We rent out cleaning machines to councils, campuses and shopping centres. We want a self-driving outdoor street sweeper for paths and squares; ours get knocked, kerbed and handled by new staff every week.

1. 300 machines a year, at no more than 24,000 euro each. The maker is a sheet-metal and welding shop, with 200,000 euro for all tooling.
2. Sweep a strip at least 1 m wide, right up to the kerb, at 5 km/h. Take leaves, grit and 66 mm drinks cans.
3. Carry 50 kg of litter. One person must take the full container out and wheel it away without lifting, with at most 200 N of hand force.
4. Carry at least 20 litres of water to lay dust.
5. Pass a 1.4 m gate while sweeping and a 1.4 m height barrier. Turn round on a path 3 m wide.
6. Ride on our vans' tail lift, 1.7 m deep and rated at 500 kg, with litter and water aboard.
7. Work 6 hours on a charge, and recharge within 8 hours from our 58 V, 20 A chargers.
8. Climb 8 % ramps fully laden, and hold there with the power off.
9. Survive brushing against kerbs and posts at work.
10. Work in rain, from 0 to 40 °C.
11. Sense people on all sides. A stop control within reach from either side must cut every drive.
12. One person with hand tools must change any worn sweeping part within 30 minutes.
13. Take our stock parts: solid wheels of 300 mm, rated at 250 kg, with four M10 bolts on a 100 mm circle; and a lidar 103 mm across and 72 mm high, with one central 1/4-20 thread and two 4 mm dowel holes 88.9 mm apart.

# The design

**What the ground and the ramp ask**

I allow 320 kg for the empty machine. With 50 kg of litter and 24 kg of water that is 394 kg. With the water ahead and the bin over the rear axle, I estimate 170 kg on a single front wheel and 112 kg on each rear one.

- Ramp: 394 × 9.81 × 0.08 = 309 N, plus 2 % rolling resistance, 77 N.
- Side force at the front tyre, friction 0.8: 170 × 9.81 × 0.8 = 1,334 N.

**Turning within 3 m**

| Layout | Circle swept | Result |
|---|---|---|
| One front wheel, steered ±75° and driven | 2.6 m | chosen |
| Two driven rear wheels, front castor | 2.4 m | motors reach 160 mm inward from each wheel's middle, through the bin's rails |
| Four wheels, car steering to a mean of 40° | 3.8 m | too wide |

The wheelbase is 890 mm. At 75° the machine turns about a point 238 mm off its centre line, and a side brush sweeps the outermost circle. One driven wheel also needs only one traction motor, reducer and brake, which helps the price.

**Reaching the kerb**

A 1 m roller would need a body wider than that, and still couldn't reach the kerb. So a 550 mm roller lies between side plates 640 mm apart, and two brushes of 486 mm, 730 mm apart, feed it. They sweep 1,216 mm and overlap the roller's path.

The roller throws litter over its own top into the bin. The front flap hangs from a lip 88 mm above the road, with 75 mm free before the bristles, so a 66 mm can gets in. The bin's inlet is 84 mm high.

Brushes and roller rest on their own weight. Each actuator's pin lies in a slot with 30 mm of travel, so it only lifts, and wear needs no adjustment.

Each brush lift also swings on an upright 16 mm pin. A spring holds it out with (170 − 124) × 5.7 = 262 N on a 55 mm lever, so the disc yields at 262 × 55 / 282 = 51 N. It moves in 49 mm, to about the line of the flank.

**Emptying 50 kg without lifting**

| Way out | Result |
|---|---|
| Lifted out by hand | 63 kg with the bin; fails |
| Powered hoist | another drive to buy and maintain |
| Rails falling 15° | 63 × 9.81 × sin 15° = 160 N; chosen |

At 20° the pull would be 211 N. The bin runs 348 mm down the rails until its four rollers stand on the road. Two quarter-turn latches draw it into its seals. Once they open, 160 N push it at the user's shins, so it needs a catch that only a grip on the handle frees; its hook, and how the grip works it, have to be worked out.

**Torque and force, axis by axis**

| Axis | Needed | Available |
|---|---|---|
| Front wheel | (309 + 77 + 50 N roller drag) × 0.15 = 65 N m | 70 rated, 180 peak; reducer 200 |
| Steering, standing | 1,334 N × 0.03 m = 40 N m | 60 rated, 120 peak |
| Side brush | 64 N × 0.4 × 0.24 m = 6 N m | 7.7 rated, 15 peak |
| Roller | 125 N × 0.4 × 0.125 m = 6 N m, plus throwing litter | 18 rated |
| Roller lift | 30 N m / 0.062 m = 480 N | 750 N |
| Brush lift | 64 N × 198 / 64 = 198 N | 750 N |

The steering motor's 60:1 gearhead turns an 18-tooth pinion against a 90-tooth gear. At 120 N m the module 2 teeth carry 1,333 N, about 135 N/mm² on a 16 mm face. The stem runs in two 30207 bearings. The side force bends its 35 mm section by 1,334 × 346 = 462 N m, or 110 N/mm², against a yield of about 300 for C45; the notch at the bearing's shoulder and fatigue have still to be worked out.

**A frame for a sheet-metal shop**

Laser-cut plates are welded under a 6 mm deck. Each rear wheel stands 81 mm outside its side plate, a moment of 112 × 9.81 × 0.081 = 89 N m. A 110 mm strip of the 4 mm plate alone would see 303 N/mm², beyond S235. A 12 mm pad brings that to 47 N/mm² beside its bore, or 116 with a side force at friction 0.8, and its toe leads the moment into a cross beam.

**Skin and tooling money**

Injection tools the size of a flank would soon use up the budget. Sheet steel dents, and at 1.5 mm weighs 11.8 kg/m² against 4.2 for 4 mm ABS. So the panels are vacuum-formed. Forming asks for draft and rounded corners; routing then cuts the edges, and 1.5 mm seams over backing strips take up its tolerance.

| Pieces | Material | Process |
|---|---|---|
| Deck, walls, side plates, fork, chassis lugs | S235 | laser; folded or welded as needed; powder-coated |
| Beams, posts, rails | S235 tube and flat | sawn, drilled, welded |
| Stem, stubs, hubs, gears | C45 | turned; gears hobbed |
| Roller hubs, bearing housings | aluminium 6061 | turned, anodised |
| Driver plate, electronics box | aluminium 5052 | laser; the box folded |
| Body panels; lamp lenses | ABS; PC | vacuum-formed, routed |
| Lidar arch, hub caps | ABS | injection-moulded |
| Bin, water tank | HDPE | rotationally moulded |
| Flaps | natural rubber | die-cut |
| Sensor pods; exhaust duct | resin; ASA | printed |

Wheels, brushes, motors, drivers, actuators, battery and sensors are bought.

**Power, leads and cooling**

A 48 V, 100 Ah battery feeds two contactors in series. Drivers and switchgear, sealed to IP65, stand on the right; computer and control board are in a box on the left. The traction lead loops loosely round the steering head, and the brush leads arch over their motors.

A filter fan blows 100 m³/h into the bay, and an estimated 190 W warms it by 190 / 33.5 = 6 K. The box adds 72 / 16.8 = 4 K. At 40 °C outside that makes 50 °C, against the computer's limit of 70 °C.

**Building and servicing**

The welded frame gets rear wheels, fork, roller and brush lifts, then filter, tank and upper frame. Roof, nose and sides follow; battery, tail, bin and covers come last.

Three screws free a side brush. For the roller, the left lower cover comes off, two screws free the arm, and the door has four hand screws. The filter drops out on four hand screws once the bin is away.

**Check against the brief**

- Price and tooling: not costed; the parts and every tool have to be priced before release. One driven wheel, formed panels, a laser-cut frame and bought drives serve them.
- Swept width: met, 1,216 mm with the brushes level. Tipped forward by 5°, they would stop about 100 mm short of the kerb, even with bristles that give 4 mm. So the tilt slots end at 1°: there the brush's outer edge stands 243 × sin 1° = 4 mm higher than its front, and the same bristles still reach the kerb. Whether they give that much, and how well so flat a brush feeds the roller, has to be tested. Speed: met, 100 rpm on a 300 mm wheel is 5.7 km/h. Cans: clearances met once they bend the bristles; pick-up to be tested.
- Litter: 50 kg to be tested; I estimate 9 mm of floor sag after creep, out of 15 mm above the road. Hand force: 160 N on the rails; the seals' push as the latches open and the pull over rough paving have to be added, and kept within 200 N.
- Water: met, 24 litres to the overflow, of which 21 lie above the outlet.
- Gate and barrier: met, 1,216 mm wide and 1,215 mm high. Turning: met, 2.6 m without the bumper.
- Tail lift: met, 1,473 mm over plate and handle, and no more with the brushes tipped and lifted; 394 kg, or 413 kg with the 150 Ah battery, to be weighed.
- Run time: missed. Travel takes 127 N × 1.39 m/s = 177 W, the roller 6 N m at 400 rpm = 251 W, the side brushes 2 × 6 N m at 95 rpm = 119 W, the blower 300 W and the electronics box 72 W: 919 W before losses, so 4,800 / 919 = 5.2 h at most. It needs a 150 Ah battery, which allows 7,200 / 6 = 1,200 W; losses, lamps, pump and sensors must be summed against that, and the run tested. That is about 19 kg heavier and half as large again, so its bay and the window it comes out through must grow. Charging: met with 100 Ah, 100 / 20 = 5 h; 150 Ah take 7.5 h at the full 20 A, and the current falls toward the end, so that charge has to be timed.
- Ramp: torque to be tested on the weighed machine, as the 150 Ah battery raises it to 68 N m of the rated 70 even with the side brushes lifted; left down, they add up to 8 N m, which passes the rating, so it needs a stronger traction motor. Holding: brake torque met, 4 N m × 30 / 0.15 m = 800 N against 309 N, or 324 N with that battery. For both, grip on wet leaves is to be tested.
- Kerbs and posts: a glancing hit swings the brush in; one from dead ahead does not, and is left to the sensors so far; the bumper must cover the brushes too. To be tested.
- Rain: to be tested. The electronics box has open vents, so no pressure washing. Temperature: the computer stays 20 K under its limit, without the sun's heat; that, the limits of drivers and battery, and charging and ice in the hoses at 0 °C are still to be worked out.
- Sensing: lidar, three cameras and ten ultrasonic heads; to be tested. There is no contact bumper, though the nose beams have holes that could take one. It needs one that cuts the drives at a touch; its travel and the speed allowed near people have to be worked out, within the 227 mm left on the tail lift and the turn on a 3 m path.
- Stop: met by layout. The roof button, about 465 mm in from either flank and 1.05 m up, drops both contactors and the drives' 24 V, and the brake falls in.
- Worn parts within 30 minutes: to be tested. The 38 kg battery needs two people or a lift table; the 150 Ah one, at about 57 kg, needs the lift table.
- Stock wheels and lidar: met, four M10 on 100 mm and 170 kg of the 250; one 1/4-20 bolt and two 4 mm dowels 88.9 mm apart.

The model below doesn't have my catch, bumper, larger battery or stronger traction motor yet. I won't release it before all four are in.

design.py (build123d, millimetres) builds the pieces and their assembly, and ends with product, the parts list, where each made piece names the folder of its shop programs. Part 1 of 6:

FILE: design.py
"""Autonomous outdoor street sweeper. x: to its left, y: to its rear, z: up."""
import math
from contextlib import contextmanager
from functools import cache

from build123d import *


# ---------------------------------------------------------------- the skin
WALL = 4                                # vacuum-formed ABS
BOND = 0.16                             # glue line between panels
EASE = 7                                # radius of the outside corners in nose and tail
TAPE, TAPE_W = 1, 19                    # a bed of adhesive or of foam tape, and the tape's width
SEAM, END_GAP = 1.5, 2                  # gap round a cover and between bonded panels; gap for the sides' growth at nose and tail
LAP, BACKING = 12, 1.5                  # a strip behind each seam: how far it reaches under either panel, and its thickness
VISOR_AT = (432, 920)                   # a point of the visor's seam, which is routed square to the light band
HULL = [                                # z, nose y, tail y, half width
    (40, -209, 1212, 449), (115, -210, 1212, 449.5), (190, -211, 1212, 450), (305, -212, 1212, 449), (400, -211, 1212, 446),
    (490, -206, 1212, 440), (565, -195, 1211, 432), (635, -179, 1210, 424), (700, -157, 1208, 416),
    (757, -132, 1204, 407), (810, -104, 1198, 398), (857, -75, 1187, 388), (897, -47, 1170, 377),
    (929, -21, 1145, 366), (955, 3, 1107, 353), (977, 29, 1050, 333), (999, 61, 971, 299),
    (1025, 110, 848, 236), (1037, 141, 766, 197), (1046, 175, 680, 156), (1052.5, 212, 590, 116),
    (1057, 250, 500, 76), (1059.2, 292, 432, 42), (1059.8, 314, 394, 22)]
HIP, SHOULDER_ROW = HULL[3], HULL[7]
PLAN_FRONT, PLAN_REAR = (3.8, 7.8), (6, 11)       # fullness of the plan, across and along
BAND_Z, BAND_SLOPE, BAND_H = 635, 21.7, 62        # the light band's lower plane at y = 0, its rise and its width
AMBER_X, AMBER_LEAN, AMBER_Y, BAND_END_Y = 258, 21, 32, 668
BROW = [(0, -0.3), (100, -0.3), (200, -0.3), (260, -0.3), (300, -0.3), (330, -0.3), (350, 1.5), (370, 6)]     # the trim line over the light band's plane: x, up
NOSE_CORNER, NOSE_LEAN = (-45, 273), 9.5          # where the nose's seam meets its lower edge
TAIL_Y, HOOD_Z = 1110, 885                        # seams of the tail and the rear hood
SKIRT_Z0, SKIRT_Z1, BIN_GATE_Z = 171, 600, 440    # the dark tail skirt, and the top of its opening
SWELL, CLAD = 13, 2                               # the rear quarter stands proud; its cladding
QUARTER_HUB = (1150, 20)
QUARTER = [                             # angle about that hub, radius of the quarter, radius of its facet
    (0, 661, 795), (11, 640, 762), (22, 636, 740), (33, 643, 729), (44, 644, 712),
    (55, 618, 666), (66, 590, 629), (77, 580, 616), (88, 580, 616)]
SILL = [(-60, 275.5), (110, 258, 170), (253, 67), (800, 57)]        # brush arch and sill: y, z, corner radius
ARCH_BEVEL = [(-75, 277, 84), (0, 270, 84), (70, 256, 68), (128, 226, 48), (190, 150, 37), (275, 37, 37)]   # y, z, outward angle
BEVEL_W, BEVEL_IN = 42, 17
CREASE = [(900, 762, -1), (690, 715, 2), (531, 666, 3), (378, 598, 3), (250, 497, 3), (150, 392, 2), (95, 305, -1)]    # y, z, depth
WHEEL_ARCH_R, WHEEL_BEVEL_R = 165, 228
UPPER_COVER = [(84, 391, 26), (316, 676, 1150), (572, 807, 130), (1078, 784, 35), (1078, 468, 25), (1000, 450, 200), (860, 376, 200)]
LOWER_COVER = [(60, 190), (147, 230, 30), (156, 335, 52), (746, 323, 45), (746, 20), (60, 20)]
SEAT = [(50, 385, 30), (285, 715, 300), (620, 862, 60), (1096, 862, 20), (1096, 415, 30), (880, 335, 60), (790, 318, 30),
        (722, 200, 60), (722, 75, 15), (665, 76, 15), (665, 286, 30), (235, 298, 20), (235, 225, 30), (350, 130, 30), (350, 82, 15), (310, 83, 20),
        (150, 285, 100)]                # open below, where the roller comes out
SEAT_WINDOW = [(190, 425, 20), (345, 635, 400), (487, 744, 30), (580, 762, 80), (1031, 745, 6), (1031, 490, 6), (830, 428, 100)]
NOTCH_AT, NOTCH_R = (670, 438), 70                 # the finger notch under the upper cover
UPPER_SCREWS = [(134, 410), (333, 643), (578, 785), (811, 776), (1050, 762), (1058, 665), (374, 405), (560, 400)]
UPPER_DARK_SCREWS = [(827, 402), (1040, 480)]
LOWER_SCREWS, LOWER_DARK_SCREWS = [(205, 245), (325, 112)], [(690, 303), (695, 108)]
COVER_FIXINGS = UPPER_SCREWS + UPPER_DARK_SCREWS + LOWER_SCREWS + LOWER_DARK_SCREWS          # flush, in the covers' colours, alike on both sides
PANEL_Z, PANEL_W, PANEL_H, PANEL_DEEP = 450, 532, 118, 6           # the recess in the nose
SONAR_X, DIMPLE_D, DIMPLE_Y = 208, 44, -188
PLATE_W, PLATE_H, PLATE_T, PLATE_Y, PLATE_BOLT_X = 256, 76, 10, -206, 105
CORNER_SONARS = [(357, -158, 38), (402, -108, 72)]                 # x, y, angle from straight ahead
CORNER_Z, SONAR_D, SONAR_L, SONAR_REACH = 446, 20, 12, 17
SIDE_SONAR, TAIL_SONAR = (1046, 416), (392, 416)
FILLER_AT, SKIRT_EYE = (372, 503), (1126, 211)                     # the water filler's cap (x, z), and the hole in the skirt's lower corner (y, z)
GRILLE_Z, GRILLE_W, GRILLE_H, GRILLE_SLOTS = 536, 200, 54, 3       # the blower's outlet in the tail skirt
INTAKE_W, INTAKE_H, INTAKE_SLOTS = 100, 92, 5                      # the cooling air's inlet beside it
SKIRT_LAP, TAIL_SCREW = 20, (188, 750)                             # the tail reaches down behind its skirt; its screws in the display's recess (x, z)
BADGE_Z, BADGE_D = 744, 62
STEREO_Y, STEREO_Z, STEREO_BASE = -14, 963, 36
SIDE_CAMERA_Y, SIDE_CAMERA_Z, SIDE_CAMERA_X = 568, 982, 352
DISPLAY_Z, DISPLAY_W, DISPLAY_H, RECESS_Y, RECESS_W, RECESS_H = 725, 156, 92, 1192, 420, 116
TAIL_LAMP_Z, TAIL_LAMP_H, TAIL_AMBER_X, LENS = 882, 40, 195, 3
TAIL_SLOT, TAIL_DEEP, BAND_DEEP, BAND_LAMP_Y, BAND_OPEN = (600, 30), 24, 30, 610, 44            # the lamps' channels behind the lenses
CHANNEL_WALL, CHANNEL_FLANGE, LED_W, LED_T = 1.5, 10, 12, 3
LIDAR_Y, LIDAR_Z, LIDAR_D, LIDAR_H, LIDAR_PINS = 598, 1143, 103, 72, 88.9
ARCH_TOP, ARCH_R, ARCH_SLOPE, ARCH_FOOT_X, ARCH_HALF, ARCH_LEAN = 1150, 263, 33.4, 262, 78, 23
TUNNEL_TOP, TUNNEL_R, CAP_WALL = 1120, 160, 2.4
ARCH_SOLE, CAP_SOLE = 1014, 1134.5      # lands for the gates, under the feet
STOP_Y = 880                            # the stop button on the roof

# ---------------------------------------------------------------- the axes
WHEEL_R, FRONT_Y, REAR_Y, TRACK, FRONT_W, REAR_W = 150, 10, 900, 810, 90, 85
BRUSH_X, BRUSH_Y, BRUSH_R, DISC_R, DISC_Z, DISC_T, TUFTS = 365, 40, 243, 132, 142, 20, 120

# ---------------------------------------------------------------- chassis and upper frame
PLATE, DECK_T, SIDE_X, DECK_Z, SILL_Z, DECK_Y0, DECK_Y1, PROW_X = 4, 6, 320, 438, 62, -150, 1185, 275
TOP, OUT_X = DECK_Z + DECK_T, SIDE_X + PLATE
BEAM, BEAM_X, FRONT_WALL_Y, REAR_WALL_Y, REAR_WALL_T, EAR_Y = 40, 92, 180, 659, 5, 160
BAY_Y = REAR_WALL_Y + REAR_WALL_T       # where the bin's bay begins
HOOD_AT, HOOD_R, HOOD_TURN, HOOD_T, HOOD_LIP_Z = (510, 170), 150, 70, 2, 88
APRON_Y, APRON_ZS = 305, (118, 160)     # the hood's lower edge is set forward, so that the front flap has room to open
RAIL_W, RAIL_T, RAIL_Y, RAIL_L, RAIL_SLOPE, LEDGE_L = 25, 10, 678, 490, 15, 21          # the bin's rails and rear ledges fall to the rear
KEEPER_Y, KEEPER_L, KEEPER_LEAD, KEEPER_FLARE, KEEPER_PLAY = 690, 345, 24, 24, 0.5
TIE_Y, TIE_W, TIE_T = 772, 60, 8
WING, WING_T, WING_HOLE = [(345, 431, 6), (570, 431), (680, 443), (980, 443), (1105, 432, 6)], 2, (372, 722)          # outer edge of a mudguard: y, x
PAD_T, PAD_W, PAD_TOE = 12, 110, (24, 60)           # the axle pad's toe: its height at the tip and at the root
NOTCH_PLAY = 1                          # round a nose beam, where it passes the front wall
TUBE, POST_X, POST_YS, POST_TOP, BASE_T = 25, 297.5, (350, 690, 1095), 880, 5
BASE_BOLT_YS, POST_BOLT_ZS = (400, 730, 1040), (700, 825, 852)
POWER_BOLTS = [(y, z) for y in POST_YS[1:] for z in (490, 745)]
DRIVER_BOLTS = [(POST_YS[0], 490), (POST_YS[0], 600), (POST_YS[1], 545), (POST_YS[1], 665)]
HOOP_X, HOOP_W, HOOP_R, HOOP_T, ROOF_BOLT_X = 155, 150, 110, 3, 200
ANTENNA_YS, TAB_L, TAB_W, TAB_T, TAB_HOLE = (390, 770), 70, 30, 5, 26
SIDE_TABS, NOSE_TAB_Y = [(440, 357), (700, 357), (945, 405)], -125
EAR_TAB_Z, EAR_W, STAY_AT, STAY_L = 514, 36, (168, -115), 100
TAIL_STAY_T, TAIL_STAY_W = 10, 24
BRACKET_T, BRACKET_FOOT, BRACKET_W, BRACKET_L, ROOF_BRACKET_L = 2, 36, 22, 113.5, 150
CABLE_HOLES, OVERFLOW_AT, GROMMET_D = [(150, 100), (-250, 335)], (-240, 15), 32

# ---------------------------------------------------------------- wheels and steering
WHEEL_PCD, STUB_PCD, RIM_R, CAP_D = 100, 56, 104, 140
STUB_X, REAR_BEARING_XS, REAR_DISC_X, DISC = OUT_X + PAD_T, (360, 397), 396, 5
PICKUP_R = 52
FORK_X, LEG_T, LEG_W, LEG_FLANGE, CROWN_Z, CROWN_T, LEG_BOLT_YS = 62, 5, 144, 26, 312, 12, (-50, -30, -10, 10, 30, 50)
DRIVE_SQUARE, FRONT_DISC_X = 94, -22
STEM_PCD, HEAD_PCD, HEAD_Z0, HEAD_Z1, TAPER_T = 74, 108, 336, 456, 18.25     # bearings 30207
LOW_CONE_Z, HIGH_CONE_Z, GEAR_Z, GEAR_TOP = 346, 455, 467, 496
MODULE, GEAR_TEETH, PINION_TEETH, BACKLASH = 2, 90, 18, 0.12
PINION_Y = FRONT_Y - MODULE * (GEAR_TEETH + PINION_TEETH) / 2
STEER, STEER_STOP, STOP_PIN_R, STOP_BLOCK = 75, 79, 78, 20
BRIDGE_Z, BRIDGE_X, BRIDGE_Y0, BRIDGE_Y1, BRIDGE_FOOT, BRIDGE_FOOT_Y = 505, 108, -142, 102, 42, 58
BRIDGE_BOLTS = [(s * (BRIDGE_X + 30), y) for s in (-1, 1) for y in (-115, 30)]
MOTOR_SQUARE = 66

# ---------------------------------------------------------------- roller
ROLLER_AT, ROLLER_R, ROLLER_L, CORE_D, CORE_BORE, LUG_PCD = (500, 125), 125, 550, 96, 70, 83
PIVOT_AT, BAR_AT, BAR = (259.5, 185), (345, 265), 25
ROLLER_LIFT, ROLLER_DROP = 12, 7.3      # degrees of the cradle: the roller rises 50, and follows the road and its own wear 30 down
SHAFT_D, SLEEVE_D, CORE_PLAY, SHIM = 20, 26, 2, 2
ARM_X, ARM_T, SPIGOT_PCD, HOUSING_PCD, SETTING_D = 339, 8, 76, 76, 8.6     # a hole of SETTING_D lets an M6 screw shift by 1
BELT_X, PULLEY_W, BIG_PULLEY_D, SMALL_PULLEY_D, GUARD_X = 370, 20, 126.2, 30.7, 407          # HTD 5M, 80 and 20 teeth
GUARD_POSTS = [(340, 165), (405, 149)]
DOOR_T, DOOR_BOLTS = 3, [(338, 128), (440, 272), (620, 250), (650, 120)]
SKIRT_Y0, SKIRT_Y1, RUBBER, STRIP_T, STRIP_W, SKIRT_GAP = 300, 735, 4, 3, 20, 4
SIDE_STRIP_Z, REAR_STRIP_Z, FRONT_STRIP_Z = 68, 78, HOOD_LIP_Z + 16
SKIRT_BOLTS, FLAP_BOLTS, FLAP_L, FINGERS, SLIT = (-190, -65, 65, 190), (-280, -140, 0, 140, 280), 636, 7, 1.5

# ---------------------------------------------------------------- side brush lifts
CARRIER_Z, CARRIER_W, CARRIER_Y0, CARRIER_Y1, WALL_Y0, LIP_Y, LIP_Z = 197, 90, -22, 82, 0, -36, 241
BRUSH_BOLTS, BRUSH_PCD, HUB_Z0, HUB_Z1, HUB_NECK, SET_SCREW_Z = (48, 52), 46, 150, 188, 30, 26
LINK_AT, LINK_GAP, LINK_L, LINK_SLOPE, LINK_W, LINK_H = (285, 325), 70, 200, 22, 37, 25
SHOULDER, RAM_L, CHEEK_T, LUG_STATION = 40, 205, 8, 60
# A carrier's three screws lie in curved slots. Their centre is under the road, so that a brush that is tipped forward also leaves its brush arch.
TILT_AT, TILT_SCREWS, TILT, TILT_SLOT, QUADRANT_Y = (BRUSH_Y, -130), [(72, 220), (20, 224), (50, 260)], 1, 5.2, 68
BRUSH_LIFT, BRUSH_DROP = 15, 12         # degrees of the links: a brush rises 50, and follows the road and its own wear 37 down
# An actuator only lifts: its pin lies in a slot, so that a lowered brush rides on its own weight, even when it is new and fully tipped.
FLOAT, LUG_T, LUG_W, LUG_BOLTS = 30, 8, 25, (-7, 7)
EYE_H = 18 + FLOAT
ROLLER_FLOAT, CRADLE_EYE, RAM_LEAN = 30, (12, 48), 7.6          # the roller's eye stands behind its bar, and its actuator leans forward
# Each lift hangs on an upright pin. A spring holds it out; a kerb or post swings it in until the disc is inside the body.
SWING_AT, SWING, SWING_ZS, SWING_PIN_D, SWING_LUG_T, SWING_LUG_R, PAD_BACK = (346, 322), 10, (318, 432), 16, 8, 17, 20
SWING_PLAY, SWING_PIN_L, CLIP_PLAY = 2, 120, 0.4        # end play over the upper eye and under the pin's circlip: lugs and eyes are welded
SWING_EYE_ZS, HORN_AT, HEEL = (SWING_ZS[0] + SWING_LUG_T + 1, SWING_ZS[1] - SWING_LUG_T - SWING_PLAY - 1 - PAD_T), (55, 5), (31, 41)
SPRING_WIRE, SPRING_D, SPRING_COILS, SPRING_FREE, SPRING_L, ANCHOR_D, ANCHOR_L = 3.2, 22, 28, 124, 170, 8, 10
ANCHORS = [(SWING_AT[0] + HORN_AT[0], SWING_AT[1] + HORN_AT[1] + v) for v in (0, SPRING_L - ANCHOR_D)]
PAD_X = SWING_AT[0] + PAD_T / 2
LINK_X = PAD_X + SHOULDER / 2

# ---------------------------------------------------------------- bin, filter, water and electrics
BIN_X, BIN_Y0, BIN_Y1, BIN_Z0, BIN_Z1, BIN_R, BIN_WALL = 310, 672, 1228, 105, 421, 20, 5
INLET_SEAL, TOP_SEAL, SEAL_WALL = (16, 10), (20, 21), 1.5           # hollow D profiles: width and height
TUB_X, TUB_Y1, TUB_Z1 = 250, 1090, 258  # the bin is narrower here, for its front rollers and the rails
MOUTH_W, MOUTH_L, MOUTH_Y = 536, 448, 938
FLUTE_R, FLUTE = 90, 7
RIB_YS, RIB_H, RIB_TOP, RIB_FOOT = (835, 935, 1035), 28, 18, 58     # ribs across the bin's floor
INLET_W, INLET_H, INLET_Z = 540, 84, 338
BIN_AXLE_AT, BIN_ROLLER_X, BIN_ROLLER_D, BIN_ROLLER_W, AXLE_D, SPACER_D = (1125, 128), 357, 76, 28, 16, 22
FRONT_AXLE_AT, FRONT_ROLLER_X, BIN_PLAY, CONE_FLOOR = (745, BIN_AXLE_AT[1]), 256, 1.5, 4
GUIDE_AT, GUIDE_GAP, TRACK_X, TRACK_D, TRACK_W = (705, 218), 110, 295.5, 40, 12         # two axles whose rollers run on the rails
SWITCH_D, SWITCH_L, SWITCH_BACK = 18, 40, 0.3
HANDLE_X, HANDLE_D, HANDLE_Z0, HANDLE_Z1, HANDLE_R, HANDLE_BOLT_ZS = 262, 22, 135, 822, 66, (153, 383)
LATCH_X, LATCH_Z, LATCH_Y, LATCH_W, LATCH_H, LATCH_T, LATCH_BOLTS, TONGUE_L, CHARGE_X = 150, 468, 1229, 60, 22, 5, [(-20, 0), (20, 0)], 74, 150
FILTER_Y, FILTER_W, FILTER_L, FILTER_H, FILTER_LIP, FILTER_BOLTS, SEAL = 935, 440, 320, 60, 4, (300, 368), 5
STUD_GRID, SHAKER_MOUNT_H = (490, 240), 20
FILTER_Z = DECK_Z - SEAL - FILTER_LIP
SHAKER_Z = FILTER_Z + FILTER_H
OUTLET_REACH, OUTLET_OFF, OUTLET_W, BLOWER_H, DUCT_WALL, DUCT_KNEE_Y, DUCT_END_Y = 150, 82, 76, 76, 3, 1135, 1217
COVER_W, COVER_L, COVER_Z, COVER_BOLTS, FAN_PCD = 524, 380, 600, (400, 424), 150
TANK_W, TANK_Y, TANK_L, TANK_H, TANK_WALL, VENT_X, BUSH_D, SPILL_D, SPILL_Z = 560, 212, 175, 320, 4, 228, 22, 32, 722
OUTLET_AT, FILL_AT, LEVEL_AT = (215, 480), (220, 484), (160, 490)
CLAMP_X, ROD_SPAN = TANK_W / 6, TANK_L - FLUTE          # the tie rods lie in the tank's flutes, and so hold it sideways
PUMP_AT, PUMP_BOLTS, NOZZLE_AT = (215, -10), (60, 60), (245, -125)
BATTERY_Y, BATTERY_SIZE, BATTERY_BOLTS, BATTERY_FOOT, BATTERY_FLANGE = 545, (490, 255, 215), (520, 180), (544, 220), 4
RUNNER_W, RUNNER_T, HOOK_T, HOOK_STEM = 25, 6, 10, 7
BOX_X, BOX_Y, BOX_Z, BOX_L, BOX_W, BOX_H, BOX_T = 315, 759, 616, 526, 236, 80, 2           # the electronics box stands behind the left upper cover
BOX_BOLTS, BOX_SEAL, BOX_RAIL_T, LID_LIP, GLAND_H, GLANDS = (494, 204), 2, 5, 10, 57, (-203, -147, -99, 10, 90, 143, 230)
BOX_FAN, BOX_FAN_VS, BOX_VENTS, VENT_PITCH = (60, 25, 50), (-40, 40), 9, 22         # a fan's frame, depth and screws
BAY_FAN, BAY_FAN_AT, BAY_FAN_TURN, BAY_FAN_FLANGE = (132, 38, 105), (252, 1176, 512), 4, 10
BOARD_AT, BOARD_W, BOARD_L, BOARD_T, BOARD_BOLTS = (191, 0), 170, 120, 2.4, (160, 110)
POWER_Z0, POWER_Z1, POWER_T, DRIVER_Z0, DRIVER_Z1, EAR_H = 470, 765, 6, 458, 750, 24
DRIVER_BEVEL = [(545, DRIVER_Z1), (480, 730), (338, 610)]           # the driver plate follows the window of the right cover, and so comes straight out
# Units that are screwed down by two flanges: length, width, height, and where they stand.
DRIVER_UNITS = {"Large motor driver": ((150, 105, 48), [(580, 515), (580, 625)]), "Small motor driver": ((96, 66, 36), [(424, 525), (424, 595), (607, 715)])}
POWER_UNITS = {"Isolator": ((56, 56, 58), [(750, 640)]), "Main fuse": ((70, 32, 30), [(757, 710)]), "Contactor": ((62, 56, 56), [(850, 640), (950, 640)]),
               "Distribution block": ((170, 66, 38), [(920, 710)]), "Converter 24 V": ((100, 105, 42), [(770, 545)]), "Converter 12 V": ((84, 105, 42), [(894, 545)]),
               "Charge relay": ((44, 32, 34), [(990, 560)])}
BOX_UNITS = {"Computer": ((200, 130, 66), [(-139, 30)]), "Network switch": ((100, 66, 30), [(53, -70)]), "Radio router": ((100, 66, 30), [(53, 0)]),
             "Safety relay": ((96, 66, 40), [(53, 70)])}
DECK_UNITS = {"Inertial unit": ((70, 34, 30), [(0, 692)]), "Sonar controller": ((80, 54, 26), [(-212, -40)]), "Beeper": ((60, 40, 26), [(150, 390)])}
UNIT_FLANGE, SOCKET_IN, SOCKET_DEEP, TERMINAL_H, TERMINAL_L, PORTS, PORT_PITCH, PLUG_L = 14, 13, 8, 26, 28, 12, 16, 48
LIFTS, OUTPUTS, LAMPS = ("left", "right", "roller"), ("pump", "shaker", "beeper"), ("band", "tail")
INPUTS = ("limit left", "limit right", "stop", "speed left", "speed right", "water")
BOARD_PLUGS = {"drives": (-68, 48), "supply": (-68, -48), "CAN": (52, -50), **{name: (20 * k - 46, 48) for k, name in enumerate(LIFTS)},           # pin 1 of each plug
               **{name: (62, 48 - 16 * k) for k, name in enumerate(LAMPS)},
               **{name: (14 * k + 18, 48) for k, name in enumerate(OUTPUTS)}, **{name: (16 * k - 48, -50) for k, name in enumerate(INPUTS)}}


# ================================================================ helpers
ADD, CUT, KEEP = Mode.ADD, Mode.SUBTRACT, Mode.INTERSECT
FOOT = (Align.CENTER, Align.CENTER, Align.MIN)
X, Y, Z = Vector(1, 0, 0), Vector(0, 1, 0), Vector(0, 0, 1)
LEFT, RIGHT = 1, -1
SIDES = {LEFT: "left", RIGHT: "right"}


def sin(degrees):
    return math.sin(math.radians(degrees))


def cos(degrees):
    return math.cos(math.radians(degrees))


def tan(degrees):
    return math.tan(math.radians(degrees))


def ring_of(count, diameter, first=0, about=(0, 0)):
    """Points evenly spaced on a pitch circle."""
    return [(about[0] + diameter / 2 * cos(first + 360 * k / count), about[1] + diameter / 2 * sin(first + 360 * k / count)) for k in range(count)]


def corners(dx, dy, about=(0, 0)):
    """The four corners of a rectangle."""
    return [(about[0] + a * dx / 2, about[1] + b * dy / 2) for a in (-1, 1) for b in (-1, 1)]


def outline(points):
    """A flat face through points (u, v) or (u, v, corner radius)."""
    ends = []
    for before, point, after in zip(points[-1:] + points[:-1], points, points[1:] + points[:1]):
        p, r = Vector(point[:2]), point[2] if len(point) > 2 else 0
        a, b = (Vector(before[:2]) - p).normalized(), (Vector(after[:2]) - p).normalized()
        half = a.get_angle(b) / 2
        ends.append([p + a * (r / tan(half)), p + (a + b).normalized() * (r / sin(half) - r), p + b * (r / tan(half))] if r else [p])
    edges = []
    for this, following in zip(ends, ends[1:] + ends[:1]):
        edges += [Edge.make_three_point_arc(*this)] if len(this) == 3 else []
        edges += [Edge.make_line(this[-1], following[0])] if (this[-1] - following[0]).length > 1e-6 else []
    face = Face(Wire(edges))
    return face if face.normal_at().Z > 0 else -face


def grown(face, amount):
    """The face, larger all round."""
    face = Face(face.outer_wire().offset_2d(amount))
    return face if face.normal_at().Z > 0 else -face


def across(face, x0=0, x1=600):
    """A side-view outline (y, z) drawn out along x."""
    return Solid.extrude(Plane.YZ.offset(x0) * face, X * (x1 - x0))


def along(face, y0, y1):
    """A front-view outline (x, z) drawn out along y."""
    return Solid.extrude(Plane.XZ.offset(-y0) * face, Y * (y1 - y0))


def block(x0, x1, y0, y1, z0, z1):
    return Solid.make_box(x1 - x0, y1 - y0, z1 - z0, Plane((x0, y0, z0)))


def rod(at, way, diameter, length, back=0):
    """A cylinder that starts at a point, or `back` behind it."""
    way = Vector(way).normalized()
    return Solid.make_cylinder(diameter / 2, length + back, Plane(Vector(at) - way * back, z_dir=way))


def oblong(width, height, radius, at=(0, 0)):
    """A rectangle with round corners."""
    a, b, c, d = corners(width, height, at)
    return outline([(*p, radius) for p in (a, c, d, b)])


def disc(diameter, at=(0, 0)):
    return Face(Wire.make_circle(diameter / 2, Plane(Vector(at))))


def largest(shape):
    return max(shape.solids(), key=lambda s: s.bounding_box(optimal=False).diagonal)


def other_hand(part):
    with BuildPart() as twin:
        mirror(part, about=Plane.YZ)
    return twin.part


def half_section(*points):
    """The section of a turned piece through points (diameter, z) or (diameter, z, chamfer), to revolve about z."""
    flat, out = [Vector(p[0] / 2, 0, p[1]) for p in points], []
    for k, (p, point) in enumerate(zip(flat, points)):
        out += [p + (q - p).normalized() * point[2] for q in (flat[k - 1], flat[(k + 1) % len(flat)])] if len(point) > 2 else [p]
    return Face(Wire.make_polygon(out))


def folded(points, thick, radius):
    """The section of bent sheet along the points of its middle line, (u, v) or (u, v, a bend radius of its own)."""
    line, sides = [Vector(p[:2]) for p in points], ([], [])
    for k, p in enumerate(line):
        a, b = (p - line[k - 1] if k else line[1] - p).normalized(), (line[k + 1] - p if k < len(line) - 1 else p - line[k - 1]).normalized()
        left, turn = Z.cross(a + b) * (thick / 2 / (1 + a.dot(b))), a.cross(b).Z
        for side, way in zip(sides, (1, -1)):
            q = p + left * way
            side.append((q.X, q.Y, 0 if abs(turn) < 1e-6 else (*points[k], radius)[2] + thick * (turn * way < 0)))
    return outline(sides[0] + sides[1][::-1])


def around(*circles):
    """The outline that a cord takes round circles (u, v, radius), listed anticlockwise."""
    touch = []
    for a, b in zip(circles, circles[1:] + circles[:1]):
        angle = math.degrees(math.atan2(b[1] - a[1], b[0] - a[0]) - math.acos((a[2] - b[2]) / math.dist(a[:2], b[:2])))
        touch.append((angle, *[Vector(c[0] + c[2] * cos(angle), c[1] + c[2] * sin(angle)) for c in (a, b)]))
    edges = []
    for (u, v, r), (came, _, arrive), (goes, leave, onward) in zip(circles, touch[-1:] + touch[:-1], touch):
        middle = came + (goes - came) % 360 / 2
        edges += [Edge.make_three_point_arc(arrive, (u + r * cos(middle), v + r * sin(middle)), leave), Edge.make_line(leave, onward)]
    return Face(Wire(edges))


def swung(point, about, angle):
    u, v = point[0] - about[0], point[1] - about[1]
    return about[0] + u * cos(angle) - v * sin(angle), about[1] + u * sin(angle) + v * cos(angle)


def curved_slot(about, radius, first, last, width):
    """A slot along an arc, between two angles."""
    def point(angle, out=0, on=0):
        return Vector(swung((about[0] + radius + out * width / 2, about[1] + on * width / 2), about, angle))

    middle = (first + last) / 2
    arcs = [((first, 1), (middle, 1), (last, 1)), ((last, 1), (last, 0, 1), (last, -1)), ((last, -1), (middle, -1), (first, -1)), ((first, -1), (first, 0, -1), (first, 1))]
    return Face(Wire([Edge.make_three_point_arc(*[point(*p) for p in arc]) for arc in arcs]))


PITCH = {3: 0.5, 4: 0.7, 5: 0.8, 6: 1, 8: 1.25, 10: 1.5, 12: 1.75, 16: 2, SWITCH_D: 1}
CLEAR = {3: 3.4, 4: 4.5, 5: 5.5, 6: 6.6, 8: 9, 10: 11, 16: 17}
PRESS, SNUG = 0.03, 0.01                # interference of a pin or bush, and of a bearing's ring
CLINCH, RIVET_NUT = {3: (4.2, 4.2), 4: (5.4, 7.9), 5: (6.4, 8.7)}, 7        # hole and outside of clinch fasteners; hole for a rivet nut M5
KEYS = {14: (5, 5, 3, 2.3), 15: (5, 5, 3, 2.3), 20: (6, 6, 3.5, 2.8), 30: (8, 7, 4, 3.3)}      # DIN 6885: width, height, depth in shaft and hub


def pierce(points, diameter):
    """Round holes in the sketch that is being drawn."""
    add([disc(diameter, p) for p in points], mode=CUT)


def tapped(at, way, size, depth):
    """A blind thread, with the tap drill's run-on and point."""
    core, end = round(size - PITCH[size] + 0.01, 1), depth + 3 * PITCH[size]
    return Plane(at, z_dir=way) * Solid.revolve(half_section((0, 0), (size, 0), (size, depth), (core, depth), (core, end), (0, end + 0.3 * core)), 360, Axis.Z)


def key_seat(shaft, length, z):
    """The keyway in a shaft along z, on its +x side."""
    width, _, deep, _ = KEYS[shaft]
    return Solid.extrude(Plane((shaft / 2 - deep, 0, z), x_dir=Z, z_dir=X) * around((length / 2 - width / 2, 0, width / 2), (width / 2 - length / 2, 0, width / 2)), X * 10)


def key_way(bore):
    width, _, _, deep = KEYS[bore]
    return block(0, bore / 2 + deep, -width / 2, width / 2, -200, 200)


def gear_outline(teeth):
    """Involute teeth of 20 degrees; a gap lies on +x."""
    pitch = MODULE * teeth / 2
    base, tip, root = pitch * cos(20), pitch + MODULE, pitch - 1.25 * MODULE

    def half_tooth(r):
        roll = math.acos(min(base / r, 1))
        return math.degrees((math.pi * MODULE / 2 - BACKLASH) / 2 / pitch + tan(20) - math.radians(20) - math.tan(roll) + roll)

    def at(r, angle):
        return Vector(r * cos(angle), r * sin(angle))

    start, edges = max(base, root + 0.6), []
    heel = half_tooth(start) + math.degrees(0.4 / root)
    for k in range(teeth):
        middle = 360 * (k + 0.5) / teeth
        up, down = ([at(r, middle + s * half_tooth(r)) for r in (start, (2 * start + tip) / 3, tip)] for s in (-1, 1))
        edges += [Edge.make_line(at(root, middle - heel), up[0]), Edge.make_three_point_arc(*up), Edge.make_line(up[2], down[2]), Edge.make_three_point_arc(*down[::-1]),
                  Edge.make_line(down[0], at(root, middle + heel)), Edge.make_line(at(root, middle + heel), at(root, middle + 360 / teeth - heel))]
    return Face(Wire(edges))


# ================================================================ the skin, from which the panels are cut
@cache
def plan():
    """The body's plan on a unit square, from the middle of the tail all round."""
    half = []
    for (p, q), way, angles in ((PLAN_FRONT, -1, (0, 14, 26, 35, 41, 46, 52, 60, 73)), (PLAN_REAR, 1, (90, 73, 60, 52, 47, 43, 38, 30, 16))):
        for angle in angles:
            s = 1
            for _ in range(40):
                s *= ((s * sin(angle)) ** p + (s * abs(cos(angle))) ** q) ** (-1 / q)
            half.append((s * sin(angle), way * s * cos(angle)))
    return [(0, 1), *[(-x, y) for x, y in half[:0:-1]], *half]


@cache
def level(row, depth=0):
    """The hull's section at one row, `depth` under the skin."""
    z, nose, tail, half = row
    points, run = [Vector(half * x, (nose + tail) / 2 + (tail - nose) / 2 * y, z) for x, y in plan()], [0]
    for a, b in zip(plan(), plan()[1:] + plan()[:1]):
        run.append(run[-1] + math.hypot(a[0] - b[0], 1.6 * (a[1] - b[1])))
    if depth and row == HULL[-1]:
        points = [p - Z * depth for p in points]
    elif depth:
        normals = skin_normals(row)
        drop = depth * sum(n.Z for n in normals) / len(normals) if z > HIP[0] else 0
        points = [p + Vector(n.X, n.Y, 0) * ((drop * n.Z - depth) / (1 - n.Z ** 2)) - Z * drop for p, n in zip(points, normals)]
    return Wire([Edge.make_spline(points + points[:1], tangents=[X * (points[1].X / run[1])] * 2, parameters=run, scale=False)])


@cache
def skin_normals(row):
    z, nose, tail, half = row
    skin = hull().faces().filter_by(GeomType.BSPLINE)[0]
    return [skin.normal_at((half * x, (nose + tail) / 2 + (tail - nose) / 2 * y, z)) for x, y in plan()]


@cache
def hull(depth=0):
    """The smooth body, `depth` under the skin."""
    return Solid.make_loft([level(row, depth) for row in HULL])


def struck(solid, start, way):
    """Where a ray first meets a solid, and the outward normal there."""
    point, normal = solid.find_intersection_points(Axis(start, way))[0]
    return point, normal if normal.dot(Vector(way)) < 0 else -normal


def flank_x(y, z):
    return struck(hull(), (600, y, max(z, 45)), -X)[0].X


def band_plane(up=0):
    """The light band's lower plane, or one parallel to it."""
    return Plane((0, 0, BAND_Z), x_dir=X, z_dir=(0, -sin(BAND_SLOPE), cos(BAND_SLOPE))).offset(up)


def band_z(y, up=0):
    return BAND_Z + y * tan(BAND_SLOPE) + up / cos(BAND_SLOPE)


def on_band(y, up=0):
    return y, band_z(y, up)


def nose_seam(z):
    return NOSE_CORNER[0] + (z - NOSE_CORNER[1]) * tan(NOSE_LEAN), z


def nose_top():
    """Where the nose's seam meets the light band."""
    return nose_seam((BAND_Z + (NOSE_CORNER[0] - NOSE_CORNER[1] * tan(NOSE_LEAN)) * tan(BAND_SLOPE)) / (1 - tan(NOSE_LEAN) * tan(BAND_SLOPE)))


def on_quarter(angle, radius):
    return QUARTER_HUB[0] - radius * cos(angle), QUARTER_HUB[1] + radius * sin(angle)


def swept(sections):
    return Solid.make_loft([Wire.make_polygon(section) for section in sections])


@cache
def flank_parts():
    """The hull's left side with the raised rear quarter, the bevel of the wheel arch and the crease; and the bevel of the brush arch."""
    room = block(330, 600, -90, TAIL_Y + 18, 41, HOOD_Z + 26)
    facets, bevels, creases = [], [], []
    for angle, inner, outer in QUARTER:
        crest, toe = (Vector(flank_x(*on_quarter(angle, r)) + up, *on_quarter(angle, r)) for r, up in ((inner, SWELL), (outer, 0)))
        crest, toe, hub = crest + (crest - toe) * 0.4, toe + (toe - crest) * 0.4, on_quarter(angle, 25)
        facets.append([toe, crest, (520, *hub), (380, *hub), (380, toe.Y, toe.Z)])
    for y, z, angle in ARCH_BEVEL:
        out = Vector(0, cos(angle), sin(angle)) * BEVEL_W
        edge, rim = Vector(flank_x(y, z) - BEVEL_IN, y, z), Vector(flank_x(y + out.Y, z + out.Z), y + out.Y, z + out.Z)
        edge, rim = edge + (edge - rim) * 0.5, rim + (rim - edge) * 0.4
        bevels.append([edge, rim, (500, edge.Y, edge.Z)])
    for k, (y, z, deep) in enumerate(CREASE):
        a, b = CREASE[max(k - 1, 0)], CREASE[min(k + 1, len(CREASE) - 1)]
        out = Vector(0, b[1] - a[1], a[0] - b[0]).normalized()
        creases.append([Vector(flank_x(y + out.Y * w, z + out.Z * w) - deep + up, y + out.Y * w, z + out.Z * w) for w, up in ((0, 0), (70, 4.5), (-22, 4.5))])
    x = flank_x(REAR_Y, 2 * WHEEL_R) + SWELL
    wheel_bevel = Solid.make_cone(WHEEL_ARCH_R - 42, WHEEL_BEVEL_R + 21, 24, Plane((x - 20, REAR_Y, WHEEL_R), z_dir=X))
    plain = largest(hull() & room)
    quarter = largest(hull().moved(Pos(SWELL, 0, 0)) & swept(facets))
    body = largest(largest(plain - swept(creases)) + quarter)
    return largest(largest(body - wheel_bevel) & block(335, 590, -80, TAIL_Y + 16, 42, HOOD_Z + 24)), swept(bevels)


FLANK_OUT = Vector(1, 0.04, 0.12)         # the way in which a flank's wall is measured


@cache
def flank(depth=0):
    """The left side, `depth` under the skin."""
    body, bevel = flank_parts()
    return largest(body.moved(Pos(FLANK_OUT * -depth)) - bevel.moved(Pos(-depth * 1.08, 0, 0)))


@cache
def flank_layer(thick, out):
    """A skin of that thickness whose outer face stands `out` beyond the flank."""
    return largest(largest(flank(-out) & block(350, 580, -70, TAIL_Y + 3, 53, HOOD_Z + 3)) - flank(thick - out))


@cache
def on_flank(y, z):
    """A point of the left flank, and the normal there."""
    return struck(flank(), (600, y, z), -X)


def wheel_arch():
    return disc(2 * WHEEL_ARCH_R, (REAR_Y, WHEEL_R))


@cache
def side_outline():
    """One whole side, covers included."""
    y, z = NOSE_CORNER
    whole = outline([(y, z), *SILL[1:], (900, SKIRT_Z0), (TAIL_Y, SKIRT_Z0), (TAIL_Y, HOOD_Z), ((HOOD_Z - BAND_Z) / tan(BAND_SLOPE), HOOD_Z), nose_top()])
    return (whole - wheel_arch()).face()


def biggest(shape):
    return max(shape.faces(), key=lambda f: f.area)


@cache
def shell_outline():
    return biggest(side_outline() - grown(outline(UPPER_COVER), SEAM) - grown(outline(LOWER_COVER), SEAM) - disc(2 * NOTCH_R, NOTCH_AT))


def upper_outline():
    return outline(UPPER_COVER)


def lower_outline():
    return biggest(side_outline() & outline(LOWER_COVER))


def seat_outline():
    return biggest(outline(SEAT) - outline(SEAT_WINDOW))


@cache
def dark_outline():
    edge = Edge.make_spline([Vector(on_quarter(angle, radius - 4)) for angle, radius, _ in QUARTER])
    face = Face(Wire([edge, Edge.make_line(edge @ 1, QUARTER_HUB), Edge.make_line(QUARTER_HUB, edge @ 0)]))
    return face if face.normal_at().Z > 0 else -face


def clad_outline(which):
    return biggest({"shell": shell_outline, "upper": upper_outline, "lower": lower_outline}[which]() & dark_outline())


def countersunk(point, normal):
    """The hole for an M5 countersunk screw, whose head lies 0.2 under the skin."""
    profile = Wire.make_polygon([(0, 0, 1), (6.8, 0, 1), (2.75, 0, -3.05), (2.75, 0, -6), (0, 0, -6)])
    return Solid.revolve(Face(profile), 360, Axis.Z).transform_geometry(Plane(point, z_dir=normal).reverse_transform)


def side_panel(face, thick=WALL, out=0, holes=()):
    """A panel of the left side, cut to a side-view outline."""
    with BuildPart() as panel:
        add(flank_layer(thick, out))
        extrude(Plane.YZ * face, amount=600, dir=X, mode=KEEP)
        if holes:
            add(list(holes), mode=CUT)
    return panel.part


def side_sonar_hole():
    return rod(*on_flank(*SIDE_SONAR), SONAR_D, 6, back=12)


@cache
def make_side_shell_left():
    return side_panel(shell_outline(), holes=[side_sonar_hole()])


@cache
def make_upper_cover_left():
    return side_panel(upper_outline(), holes=[countersunk(*on_flank(*p)) for p in UPPER_SCREWS + UPPER_DARK_SCREWS])


@cache
def make_lower_cover_left():
    return side_panel(lower_outline(), holes=[countersunk(*on_flank(*p)) for p in LOWER_SCREWS + LOWER_DARK_SCREWS])


@cache
def make_cover_seat_left():
    """The inner panel that stiffens a side and carries the covers' fixings"""
    holes = [rod(*on_flank(*p), 6, 0, back=12) for p in COVER_FIXINGS]
    return side_panel(seat_outline(), out=-WALL - TAPE, holes=holes + [rod(*on_flank(*SIDE_SONAR), 24, 0, back=12)])


@cache
def make_seat_bond_left():
    """The bed of adhesive between side shell and seat, wherever they lie on each other"""
    return side_panel(biggest(grown(outline(SEAT), -2) & shell_outline() - disc(30, SIDE_SONAR)), TAPE, -WALL)


@cache
def make_side_gasket_left():
    """Foam tape on the seat, all round under the upper cover's edge"""
    return side_panel(biggest(grown(upper_outline(), -1) - grown(upper_outline(), -7)), 1.5 * TAPE, TAPE / 2 - WALL)


@cache
def make_quarter_cladding_left():
    return side_panel(clad_outline("shell"), CLAD, CLAD + TAPE, [side_sonar_hole()])


@cache
def make_cladding_bond_left():
    """The bed of adhesive under the quarter cladding"""
    return side_panel(biggest(clad_outline("shell") - disc(30, SIDE_SONAR)), TAPE, TAPE)


@cache
def make_upper_cladding_left():
    return side_panel(clad_outline("upper"), CLAD, CLAD + BOND, [rod(*on_flank(*p), 13, 6, back=2) for p in UPPER_DARK_SCREWS])


@cache
def make_lower_cladding_left():
    return side_panel(clad_outline("lower"), CLAD, CLAD + BOND, [rod(*on_flank(*p), 13, 6, back=2) for p in LOWER_DARK_SCREWS])


@cache
def make_side_shell_right():
    return other_hand(make_side_shell_left())


@cache
def make_upper_cover_right():
    """It guards the power plate, and is screwed on as the left one is, with heads painted to match"""
    return other_hand(make_upper_cover_left())


@cache
def make_lower_cover_right():
    return other_hand(make_lower_cover_left())


@cache
def make_cover_seat_right():
    return other_hand(make_cover_seat_left())


@cache
def make_seat_bond_right():
    return other_hand(make_seat_bond_left())


@cache
def make_side_gasket_right():
    return other_hand(make_side_gasket_left())


@cache
def make_quarter_cladding_right():
    return other_hand(make_quarter_cladding_left())


@cache
def make_cladding_bond_right():
    return other_hand(make_cladding_bond_left())


@cache
def make_upper_cladding_right():
    return other_hand(make_upper_cladding_left())


@cache
def make_lower_cladding_right():
    return other_hand(make_lower_cladding_left())


def flared(width, height, radius, z, y, slope, reach, x=0):
    """A frustum along y: its outline at y, widening by `slope` degrees from its floor over `reach`."""
    more = abs(reach) / tan(slope)
    return Solid.make_loft([(Plane.XZ.offset(-at) * oblong(width + 2 * g, height + 2 * g, radius + g, (x, z))).outer_wire() for at, g in ((y, 0), (y + reach, more))], ruled=True)


def eased(body, edges, depth):
    """Rounds the outside corners among the edges, so that the hot sheet slides over them."""
    sharp = []
    for edge in edges:
        point, faces = edge @ 0.5, [face for face in body.faces() if edge in face.edges()]
        normals = [face.normal_at(point) for face in faces]
        if len(faces) == 2 and normals[0].get_angle(normals[1]) > 20 and not body.is_inside(point + (normals[0] - normals[1]).normalized()):
            sharp.append(edge)
    return body.fillet(EASE - depth, sharp)

@cache
def nose_body(depth=0):
    """The nose with its tucked lower edge, the recess, the pad for the number plate and two dimples."""
    y, z = NOSE_CORNER
    tuck = Solid.make_loft([level(HIP, inset + depth * 1.08).moved(Pos(0, y, z) * Rot(-NOSE_LEAN / 2, 0, 0) * Pos(0, -y, up - HIP[0]))
                            for inset, up in ((2 * BEVEL_IN, -BEVEL_W), (-9 * BEVEL_IN, 10 * BEVEL_W))], ruled=True)
    body = largest(largest(hull(depth) & block(-500, 500, -300, 40 + depth, 250 - depth, 720 + depth)) & tuck)
    recess = flared(PANEL_W - 50, PANEL_H - 44, PANEL_H / 2 - 24, PANEL_Z, -186 + depth / cos(40), 40, -40)
    body = largest(body - largest(recess - hull(depth).moved(Pos(0, PANEL_DEEP, 0))))
    body = largest(body + flared(PLATE_W - 20 - 2 * depth * tan(20), PLATE_H - 20 - 2 * depth * tan(20), 6 - depth * tan(20), PANEL_Z, PLATE_Y + depth, 40, 10))
    dimples = [Solid.make_cone(DIMPLE_D / 2 + depth * tan(20), DIMPLE_D / 2 + depth * tan(20) + 14 / tan(40), 14, Plane((s * SONAR_X, DIMPLE_Y + depth, PANEL_Z), z_dir=-Y)) for s in SIDES]
    body = largest(body - dimples)
    return eased(body, [e for e in body.edges() if abs(e.center().X) < PANEL_W / 2 and abs(e.center().Z - PANEL_Z) < PANEL_H and e.center().Y < -170], depth)


def nose_outline():
    y, z = NOSE_CORNER
    return outline([(y, z), nose_top(), on_band(-300), (-300, z + (300 + y) * tan(NOSE_LEAN))]).moved(Pos(-END_GAP * cos(BAND_SLOPE), -END_GAP * sin(BAND_SLOPE)))


@cache
def nose_brow():
    """What the router takes off the nose's top edge from the front, along the forming tool's pull."""
    band, view = band_plane(), Plane((0, -400, 0), x_dir=X, z_dir=(0, cos(NOSE_LEAN), -sin(NOSE_LEAN)))
    seam = [struck(hull(), band.from_local_coords((x, -500, 0)), band.y_dir)[0] + Z * up for x, up in BROW]
    half = [tuple(view.to_local_coords(point))[:2] for point in seam]
    edge = [(-x, y) for x, y in half[:0:-1]] + half
    with BuildLine() as brow:
        Spline(edge)
        Polyline(edge[-1], (edge[-1][0], edge[-1][1] - 200), (edge[0][0], edge[0][1] - 200), edge[0])
    return view * Face(brow.wire())


def corner_sonar(x, y, angle, side=LEFT):
    """The face of a corner sensor, and the way it looks."""
    way = Vector(side * sin(angle), -cos(angle), 0)
    return Vector(side * x, y, CORNER_Z) + way * SONAR_REACH, way


def nose_holes():
    return ([((s * SONAR_X, DIMPLE_Y, PANEL_Z), -Y, SONAR_D) for s in SIDES] + [((s * c[0], c[1], CORNER_Z), corner_sonar(*c, s)[1], 8) for c in CORNER_SONARS for s in SIDES]
            + [((s * PLATE_BOLT_X, PLATE_Y, PANEL_Z), -Y, CLEAR[5]) for s in SIDES])


@cache
def make_nose():
    """Drawn as it lies on its rim."""
    brow = Solid.extrude(nose_brow(), Vector(0, cos(NOSE_LEAN), -sin(NOSE_LEAN)) * 500)
    with BuildPart() as nose:
        with Locations(Rot(NOSE_LEAN, 0, 0)):
            add(largest(nose_body() & across(nose_outline(), -600, 600)))
            add([nose_body(WALL), brow], mode=CUT)
            add([rod(at, way, d, 6, back=12) for at, way, d in nose_holes()], mode=CUT)
    return nose.part


@cache
def canopy_outline():
    return outline([on_band(-300, BAND_H), (*on_band(BAND_END_Y - 32, BAND_H), 26), on_band(BAND_END_Y), on_band(1100), (1100, 1200), (-300, 1200)])


def visor_seam(y0, y1):
    """A side-view band along the visor's seam, from y0 to y1 behind it."""
    return outline([swung((VISOR_AT[0] + y, VISOR_AT[1] + z), VISOR_AT, BAND_SLOPE) for y, z in ((y0, -400), (y1, -400), (y1, 500), (y0, 500))])


def visor_outline():
    return biggest(canopy_outline() & visor_seam(-1000, -SEAM))


def roof_outline():
    return biggest(canopy_outline() & visor_seam(0, 1000))


def shell_within(region, outer=0, inner=WALL):
    """The part of the hull's wall that lies in a region."""
    return largest(largest(hull(outer) & region) - hull(inner))


def canopy_holes():
    stop, up = struck(hull(), (0, STOP_Y, 1200), -Z)
    stereo, ahead = struck(hull(), (0, -300, STEREO_Z), Y)
    cameras = [(*struck(hull(), (s * 600, SIDE_CAMERA_Y, SIDE_CAMERA_Z), -X * s), 10) for s in SIDES]
    return [(stop, up, 22.5), (stereo, ahead, 12), *cameras]


def hoop_slots():
    """Two slots, routed square to the canopy's rim."""
    places = [struck(hull(), (s * (HOOP_X - 1), LIDAR_Y, 1200), -Z)[0] for s in SIDES]
    return [Plane(at, x_dir=X, z_dir=band_plane().z_dir) * oblong(22, (HOOP_W + 40) * cos(BAND_SLOPE), 8) for at in places]


@cache
def make_canopy():
    """The roof, drawn as it lies on its rim."""
    up, (stop, _, *cameras) = band_plane().z_dir, canopy_holes()
    with BuildPart() as canopy:
        with Locations(Rot(-BAND_SLOPE, 0, 0)):
            add(shell_within(across(roof_outline(), -600, 600)))
            add([rod(at, way, d, 6, back=10) for at, way, d in (stop, *cameras)], mode=CUT)
            add([Solid.extrude(slot.moved(Pos(up * -60)), up * 120) for slot in hoop_slots()], mode=CUT)
    return canopy.part


@cache
def make_visor():
    """Drawn as it lies on its rim."""
    with BuildPart() as visor:
        with Locations(Rot(-BAND_SLOPE, 0, 0)):
            add(shell_within(across(visor_outline(), -600, 600)))
            add(rod(*canopy_holes()[1], 6, back=10), mode=CUT)
    return visor.part


def hood_outline():
    z = HOOD_Z + SEAM
    return outline([((z - band_z(0, -SEAM)) / tan(BAND_SLOPE), z), (TAIL_Y, z), on_band(TAIL_Y, -SEAM)])


@cache
def make_rear_hood():
    with BuildPart() as hood:
        add(shell_within(across(hood_outline(), -600, 600)))
    return hood.part


@cache
def tail_body(depth=0):
    """The tail with the step down to its skirt, the lap that the skirt is bonded on, and the recess for the display."""
    z, nose, tail, half = SHOULDER_ROW
    steps = []
    for k in range(-6, 7):
        x, y = plan()[k]
        toe, out = Vector(half * x, (nose + tail) / 2 + (tail - nose) / 2 * y, z), skin_normals(SHOULDER_ROW)[k]
        out = Vector(out.X, out.Y, 0).normalized()
        crest = struck(hull(), toe + out * 60 + Z * (SKIRT_Z1 - z), -out)[0] + out * SWELL
        toe, crest = (p + (p - q) * more - out * depth * 1.08 for p, q, more in ((toe, crest, 0.5), (crest, toe, 1.2)))
        steps.append([toe, crest, toe - out * 12 + Z * (crest.Z - toe.Z)])
    step = largest(swept(steps) & hull(depth + WALL + BOND - SWELL - CLAD))
    body = largest(largest(hull(depth) & block(-500, 500, TAIL_Y - 10 - depth, 1300, SKIRT_Z1 - 2.5 * SKIRT_LAP - depth, 1100)) + step)
    more = 2 * depth * tan(19)
    body = largest(body - flared(RECESS_W + more, RECESS_H + more, 20 + more / 2, DISPLAY_Z, RECESS_Y - depth, 38, 26))
    return eased(body, [e for e in body.edges() if abs(e.center().X) < RECESS_W / 2 + 40 and abs(e.center().Z - DISPLAY_Z) < RECESS_H / 2 + 28 and e.center().Y > RECESS_Y - 5], depth)


def tail_windows():
    return [oblong(DISPLAY_W, DISPLAY_H, 6, (0, DISPLAY_Z)), oblong(*TAIL_SLOT, 7, (0, TAIL_LAMP_Z)), disc(22.5, (CHARGE_X, DISPLAY_Z)), disc(22.5, (-CHARGE_X, DISPLAY_Z))]


def tail_holes():
    return [((s * TAIL_SCREW[0], RECESS_Y, TAIL_SCREW[1]), Y, CLEAR[5]) for s in SIDES]


@cache
def make_tail():
    with BuildPart() as tail:
        add(largest(tail_body() & block(-600, 600, TAIL_Y + END_GAP, 1400, SKIRT_Z1 - SKIRT_LAP, 1200)))
        add(tail_body(WALL), mode=CUT)
        add([along(window, TAIL_Y + 5, 1300) for window in tail_windows()], mode=CUT)
        add([rod(at, way, d, 6, back=10) for at, way, d in tail_holes()], mode=CUT)
    return tail.part


def skirt_outline():
    """The bin's gate has a notch round each latch, so that the tail comes off over them."""
    x, z, half, top = SIDE_X, BIN_GATE_Z, LATCH_W / 2 + 3, LATCH_Z + LATCH_H + 3
    notches = [p for at in (-LATCH_X, LATCH_X) for p in ((at - half, z, 5), (at - half, top, 14), (at + half, top, 14), (at + half, z, 5))]
    return outline([(-600, SKIRT_Z0), (-x, SKIRT_Z0), (-x, z, 20), *notches, (x, z, 20), (x, SKIRT_Z0), (600, SKIRT_Z0), (600, SKIRT_Z1), (-600, SKIRT_Z1)])


@cache
def skirt_holes():
    """For two ultrasonic heads, the water filler, and a screw in each lower corner."""
    skin = hull(-SWELL - CLAD)
    behind = [(*struck(skin, (x, 1400, z), -Y), d) for x, z, d in (*[(s * TAIL_SONAR[0], TAIL_SONAR[1], SONAR_D) for s in SIDES], (*FILLER_AT, 22.5))]
    return behind + [(*struck(skin, (s * 600, *SKIRT_EYE), -X * s), CLEAR[5]) for s in SIDES]


def louvres(width, height, count, x, z):
    pitch = (height + 8) / count
    wide = pitch - 8.5
    return [around(*[(x + s * (width - wide) / 2, z + (k - (count - 1) / 2) * pitch, wide / 2) for s in SIDES]) for k in range(count)]


def grille():
    return louvres(GRILLE_W, GRILLE_H, GRILLE_SLOTS, 0, GRILLE_Z) + louvres(INTAKE_W, INTAKE_H, INTAKE_SLOTS, BAY_FAN_AT[0], BAY_FAN_AT[2])


@cache
def make_tail_skirt():
    with BuildPart() as skirt:
        add(shell_within(along(skirt_outline(), TAIL_Y + END_GAP, 1400), -SWELL - CLAD, WALL - SWELL - CLAD))
        add([rod(at, way, d, 6, back=10) for at, way, d in skirt_holes()], mode=CUT)
        add([along(slot, DECK_Y1, 1300) for slot in grille()], mode=CUT)
    return skirt.part


def amber_outline():
    return outline([on_band(-300, SEAM), on_band(AMBER_Y, SEAM), on_band(AMBER_Y + 14, BAND_H - SEAM), on_band(-300, BAND_H - SEAM)])


def side_lens_outline():
    return outline([on_band(AMBER_Y, SEAM), on_band(BAND_END_Y - 2 * SEAM, SEAM), (*on_band(BAND_END_Y - 33, BAND_H - SEAM), 26), on_band(AMBER_Y + 14, BAND_H - SEAM)])


def front_lens_outline(more=0):
    """As seen along the light band: its seams to the amber lenses lean outward."""
    view = Plane(band_plane().from_local_coords((0, -400, 0)), x_dir=X, z_dir=-band_plane().y_dir)
    half = [(AMBER_X + more + up * tan(AMBER_LEAN), up) for up in (-30, BAND_H + 30)]
    return view * outline(half + [(-x, up) for x, up in half[::-1]])


@cache
def make_front_lens():
    with BuildPart() as lens:
        add(shell_within(across(amber_outline(), -600, 600) & Solid.extrude(front_lens_outline(), band_plane().y_dir * 600)))
    return lens.part


@cache
def make_amber_lens_left():
    with BuildPart() as lens:
        add(shell_within(across(amber_outline()) - Solid.extrude(front_lens_outline(SEAM / 2), band_plane().y_dir * 600)))
    return lens.part


@cache
def make_side_lens_left():
    with BuildPart() as lens:
        add(shell_within(across(side_lens_outline())))
    return lens.part


def make_amber_lens_right():
    return other_hand(make_amber_lens_left())


def make_side_lens_right():
    return other_hand(make_side_lens_left())


def tail_lens(x0, x1):
    with BuildPart() as lens:
        add(shell_within(block(x0, x1, TAIL_Y + 4, 1300, TAIL_LAMP_Z - TAIL_LAMP_H / 2, TAIL_LAMP_Z + TAIL_LAMP_H / 2), -LENS - BOND, -BOND))
    return lens.part


@cache
def make_tail_lens():
    return tail_lens(-TAIL_AMBER_X, TAIL_AMBER_X)


@cache
def make_tail_amber_left():
    return tail_lens(TAIL_AMBER_X + BOND, 600)


def make_tail_amber_right():
    return other_hand(make_tail_amber_left())


def band_zone(width, more=0):
    """A slab along the middle of the light band."""
    low, high, front, end = (BAND_H - width) / 2 - more, (BAND_H + width) / 2 + more, -300 - more, BAND_LAMP_Y + more
    return across(outline([on_band(front, low), on_band(end, low), on_band(end, high), on_band(front, high)]), -600 - more, 600 + more)


def tail_zone(width, more=0):
    half = TAIL_SLOT[0] / 2 + more
    return block(-half, half, TAIL_Y - 30 - more, 1300 + more, TAIL_LAMP_Z - width / 2 - more, TAIL_LAMP_Z + width / 2 + more)


def lamp_channel(zone, width, face, floor, lead_hole):
    """A white hat section, open toward the lens: its flanges lie `face` under the skin, and its floor carries the LED strip."""
    with BuildPart() as channel:
        add(shell_within(zone(width, CHANNEL_FLANGE), face, floor + CHANNEL_WALL))
        add(hull(face + CHANNEL_WALL) - zone(width, CHANNEL_WALL), mode=CUT)
        add([zone(width) - hull(floor), lead_hole], mode=CUT)
    return channel.part


def band_end():
    """Where the strip's lead leaves it."""
    return struck(hull(BAND_DEEP), (600, BAND_LAMP_Y - 15, band_z(BAND_LAMP_Y - 15, BAND_H / 2)), -X)[0]


def tail_strip_end():
    return struck(hull(TAIL_DEEP), (TAIL_SLOT[0] / 2 - 60, 1300, TAIL_LAMP_Z), -Y)[0]


@cache
def make_band_channel():
    return lamp_channel(band_zone, BAND_OPEN, WALL + BOND + BACKING, BAND_DEEP, rod(band_end(), -X, 6, 10, back=6))


@cache
def make_tail_channel():
    return lamp_channel(tail_zone, TAIL_SLOT[1], WALL + BOND / 2, TAIL_DEEP, rod(tail_strip_end(), -Y, 6, 10, back=6))


@cache
def make_band_strip():
    """Stuck on the channel's floor, it shines outward across 23 of air onto the opal lens"""
    with BuildPart() as strip:
        add(shell_within(band_zone(LED_W + 4, -2), BAND_DEEP - LED_T, BAND_DEEP))
    return strip.part


@cache
def make_tail_strip():
    """Stuck on the channel's floor, it shines outward across 21 of air onto the lenses"""
    with BuildPart() as strip:
        add(shell_within(tail_zone(LED_W + 4, -2), TAIL_DEEP - LED_T, TAIL_DEEP))
    return strip.part
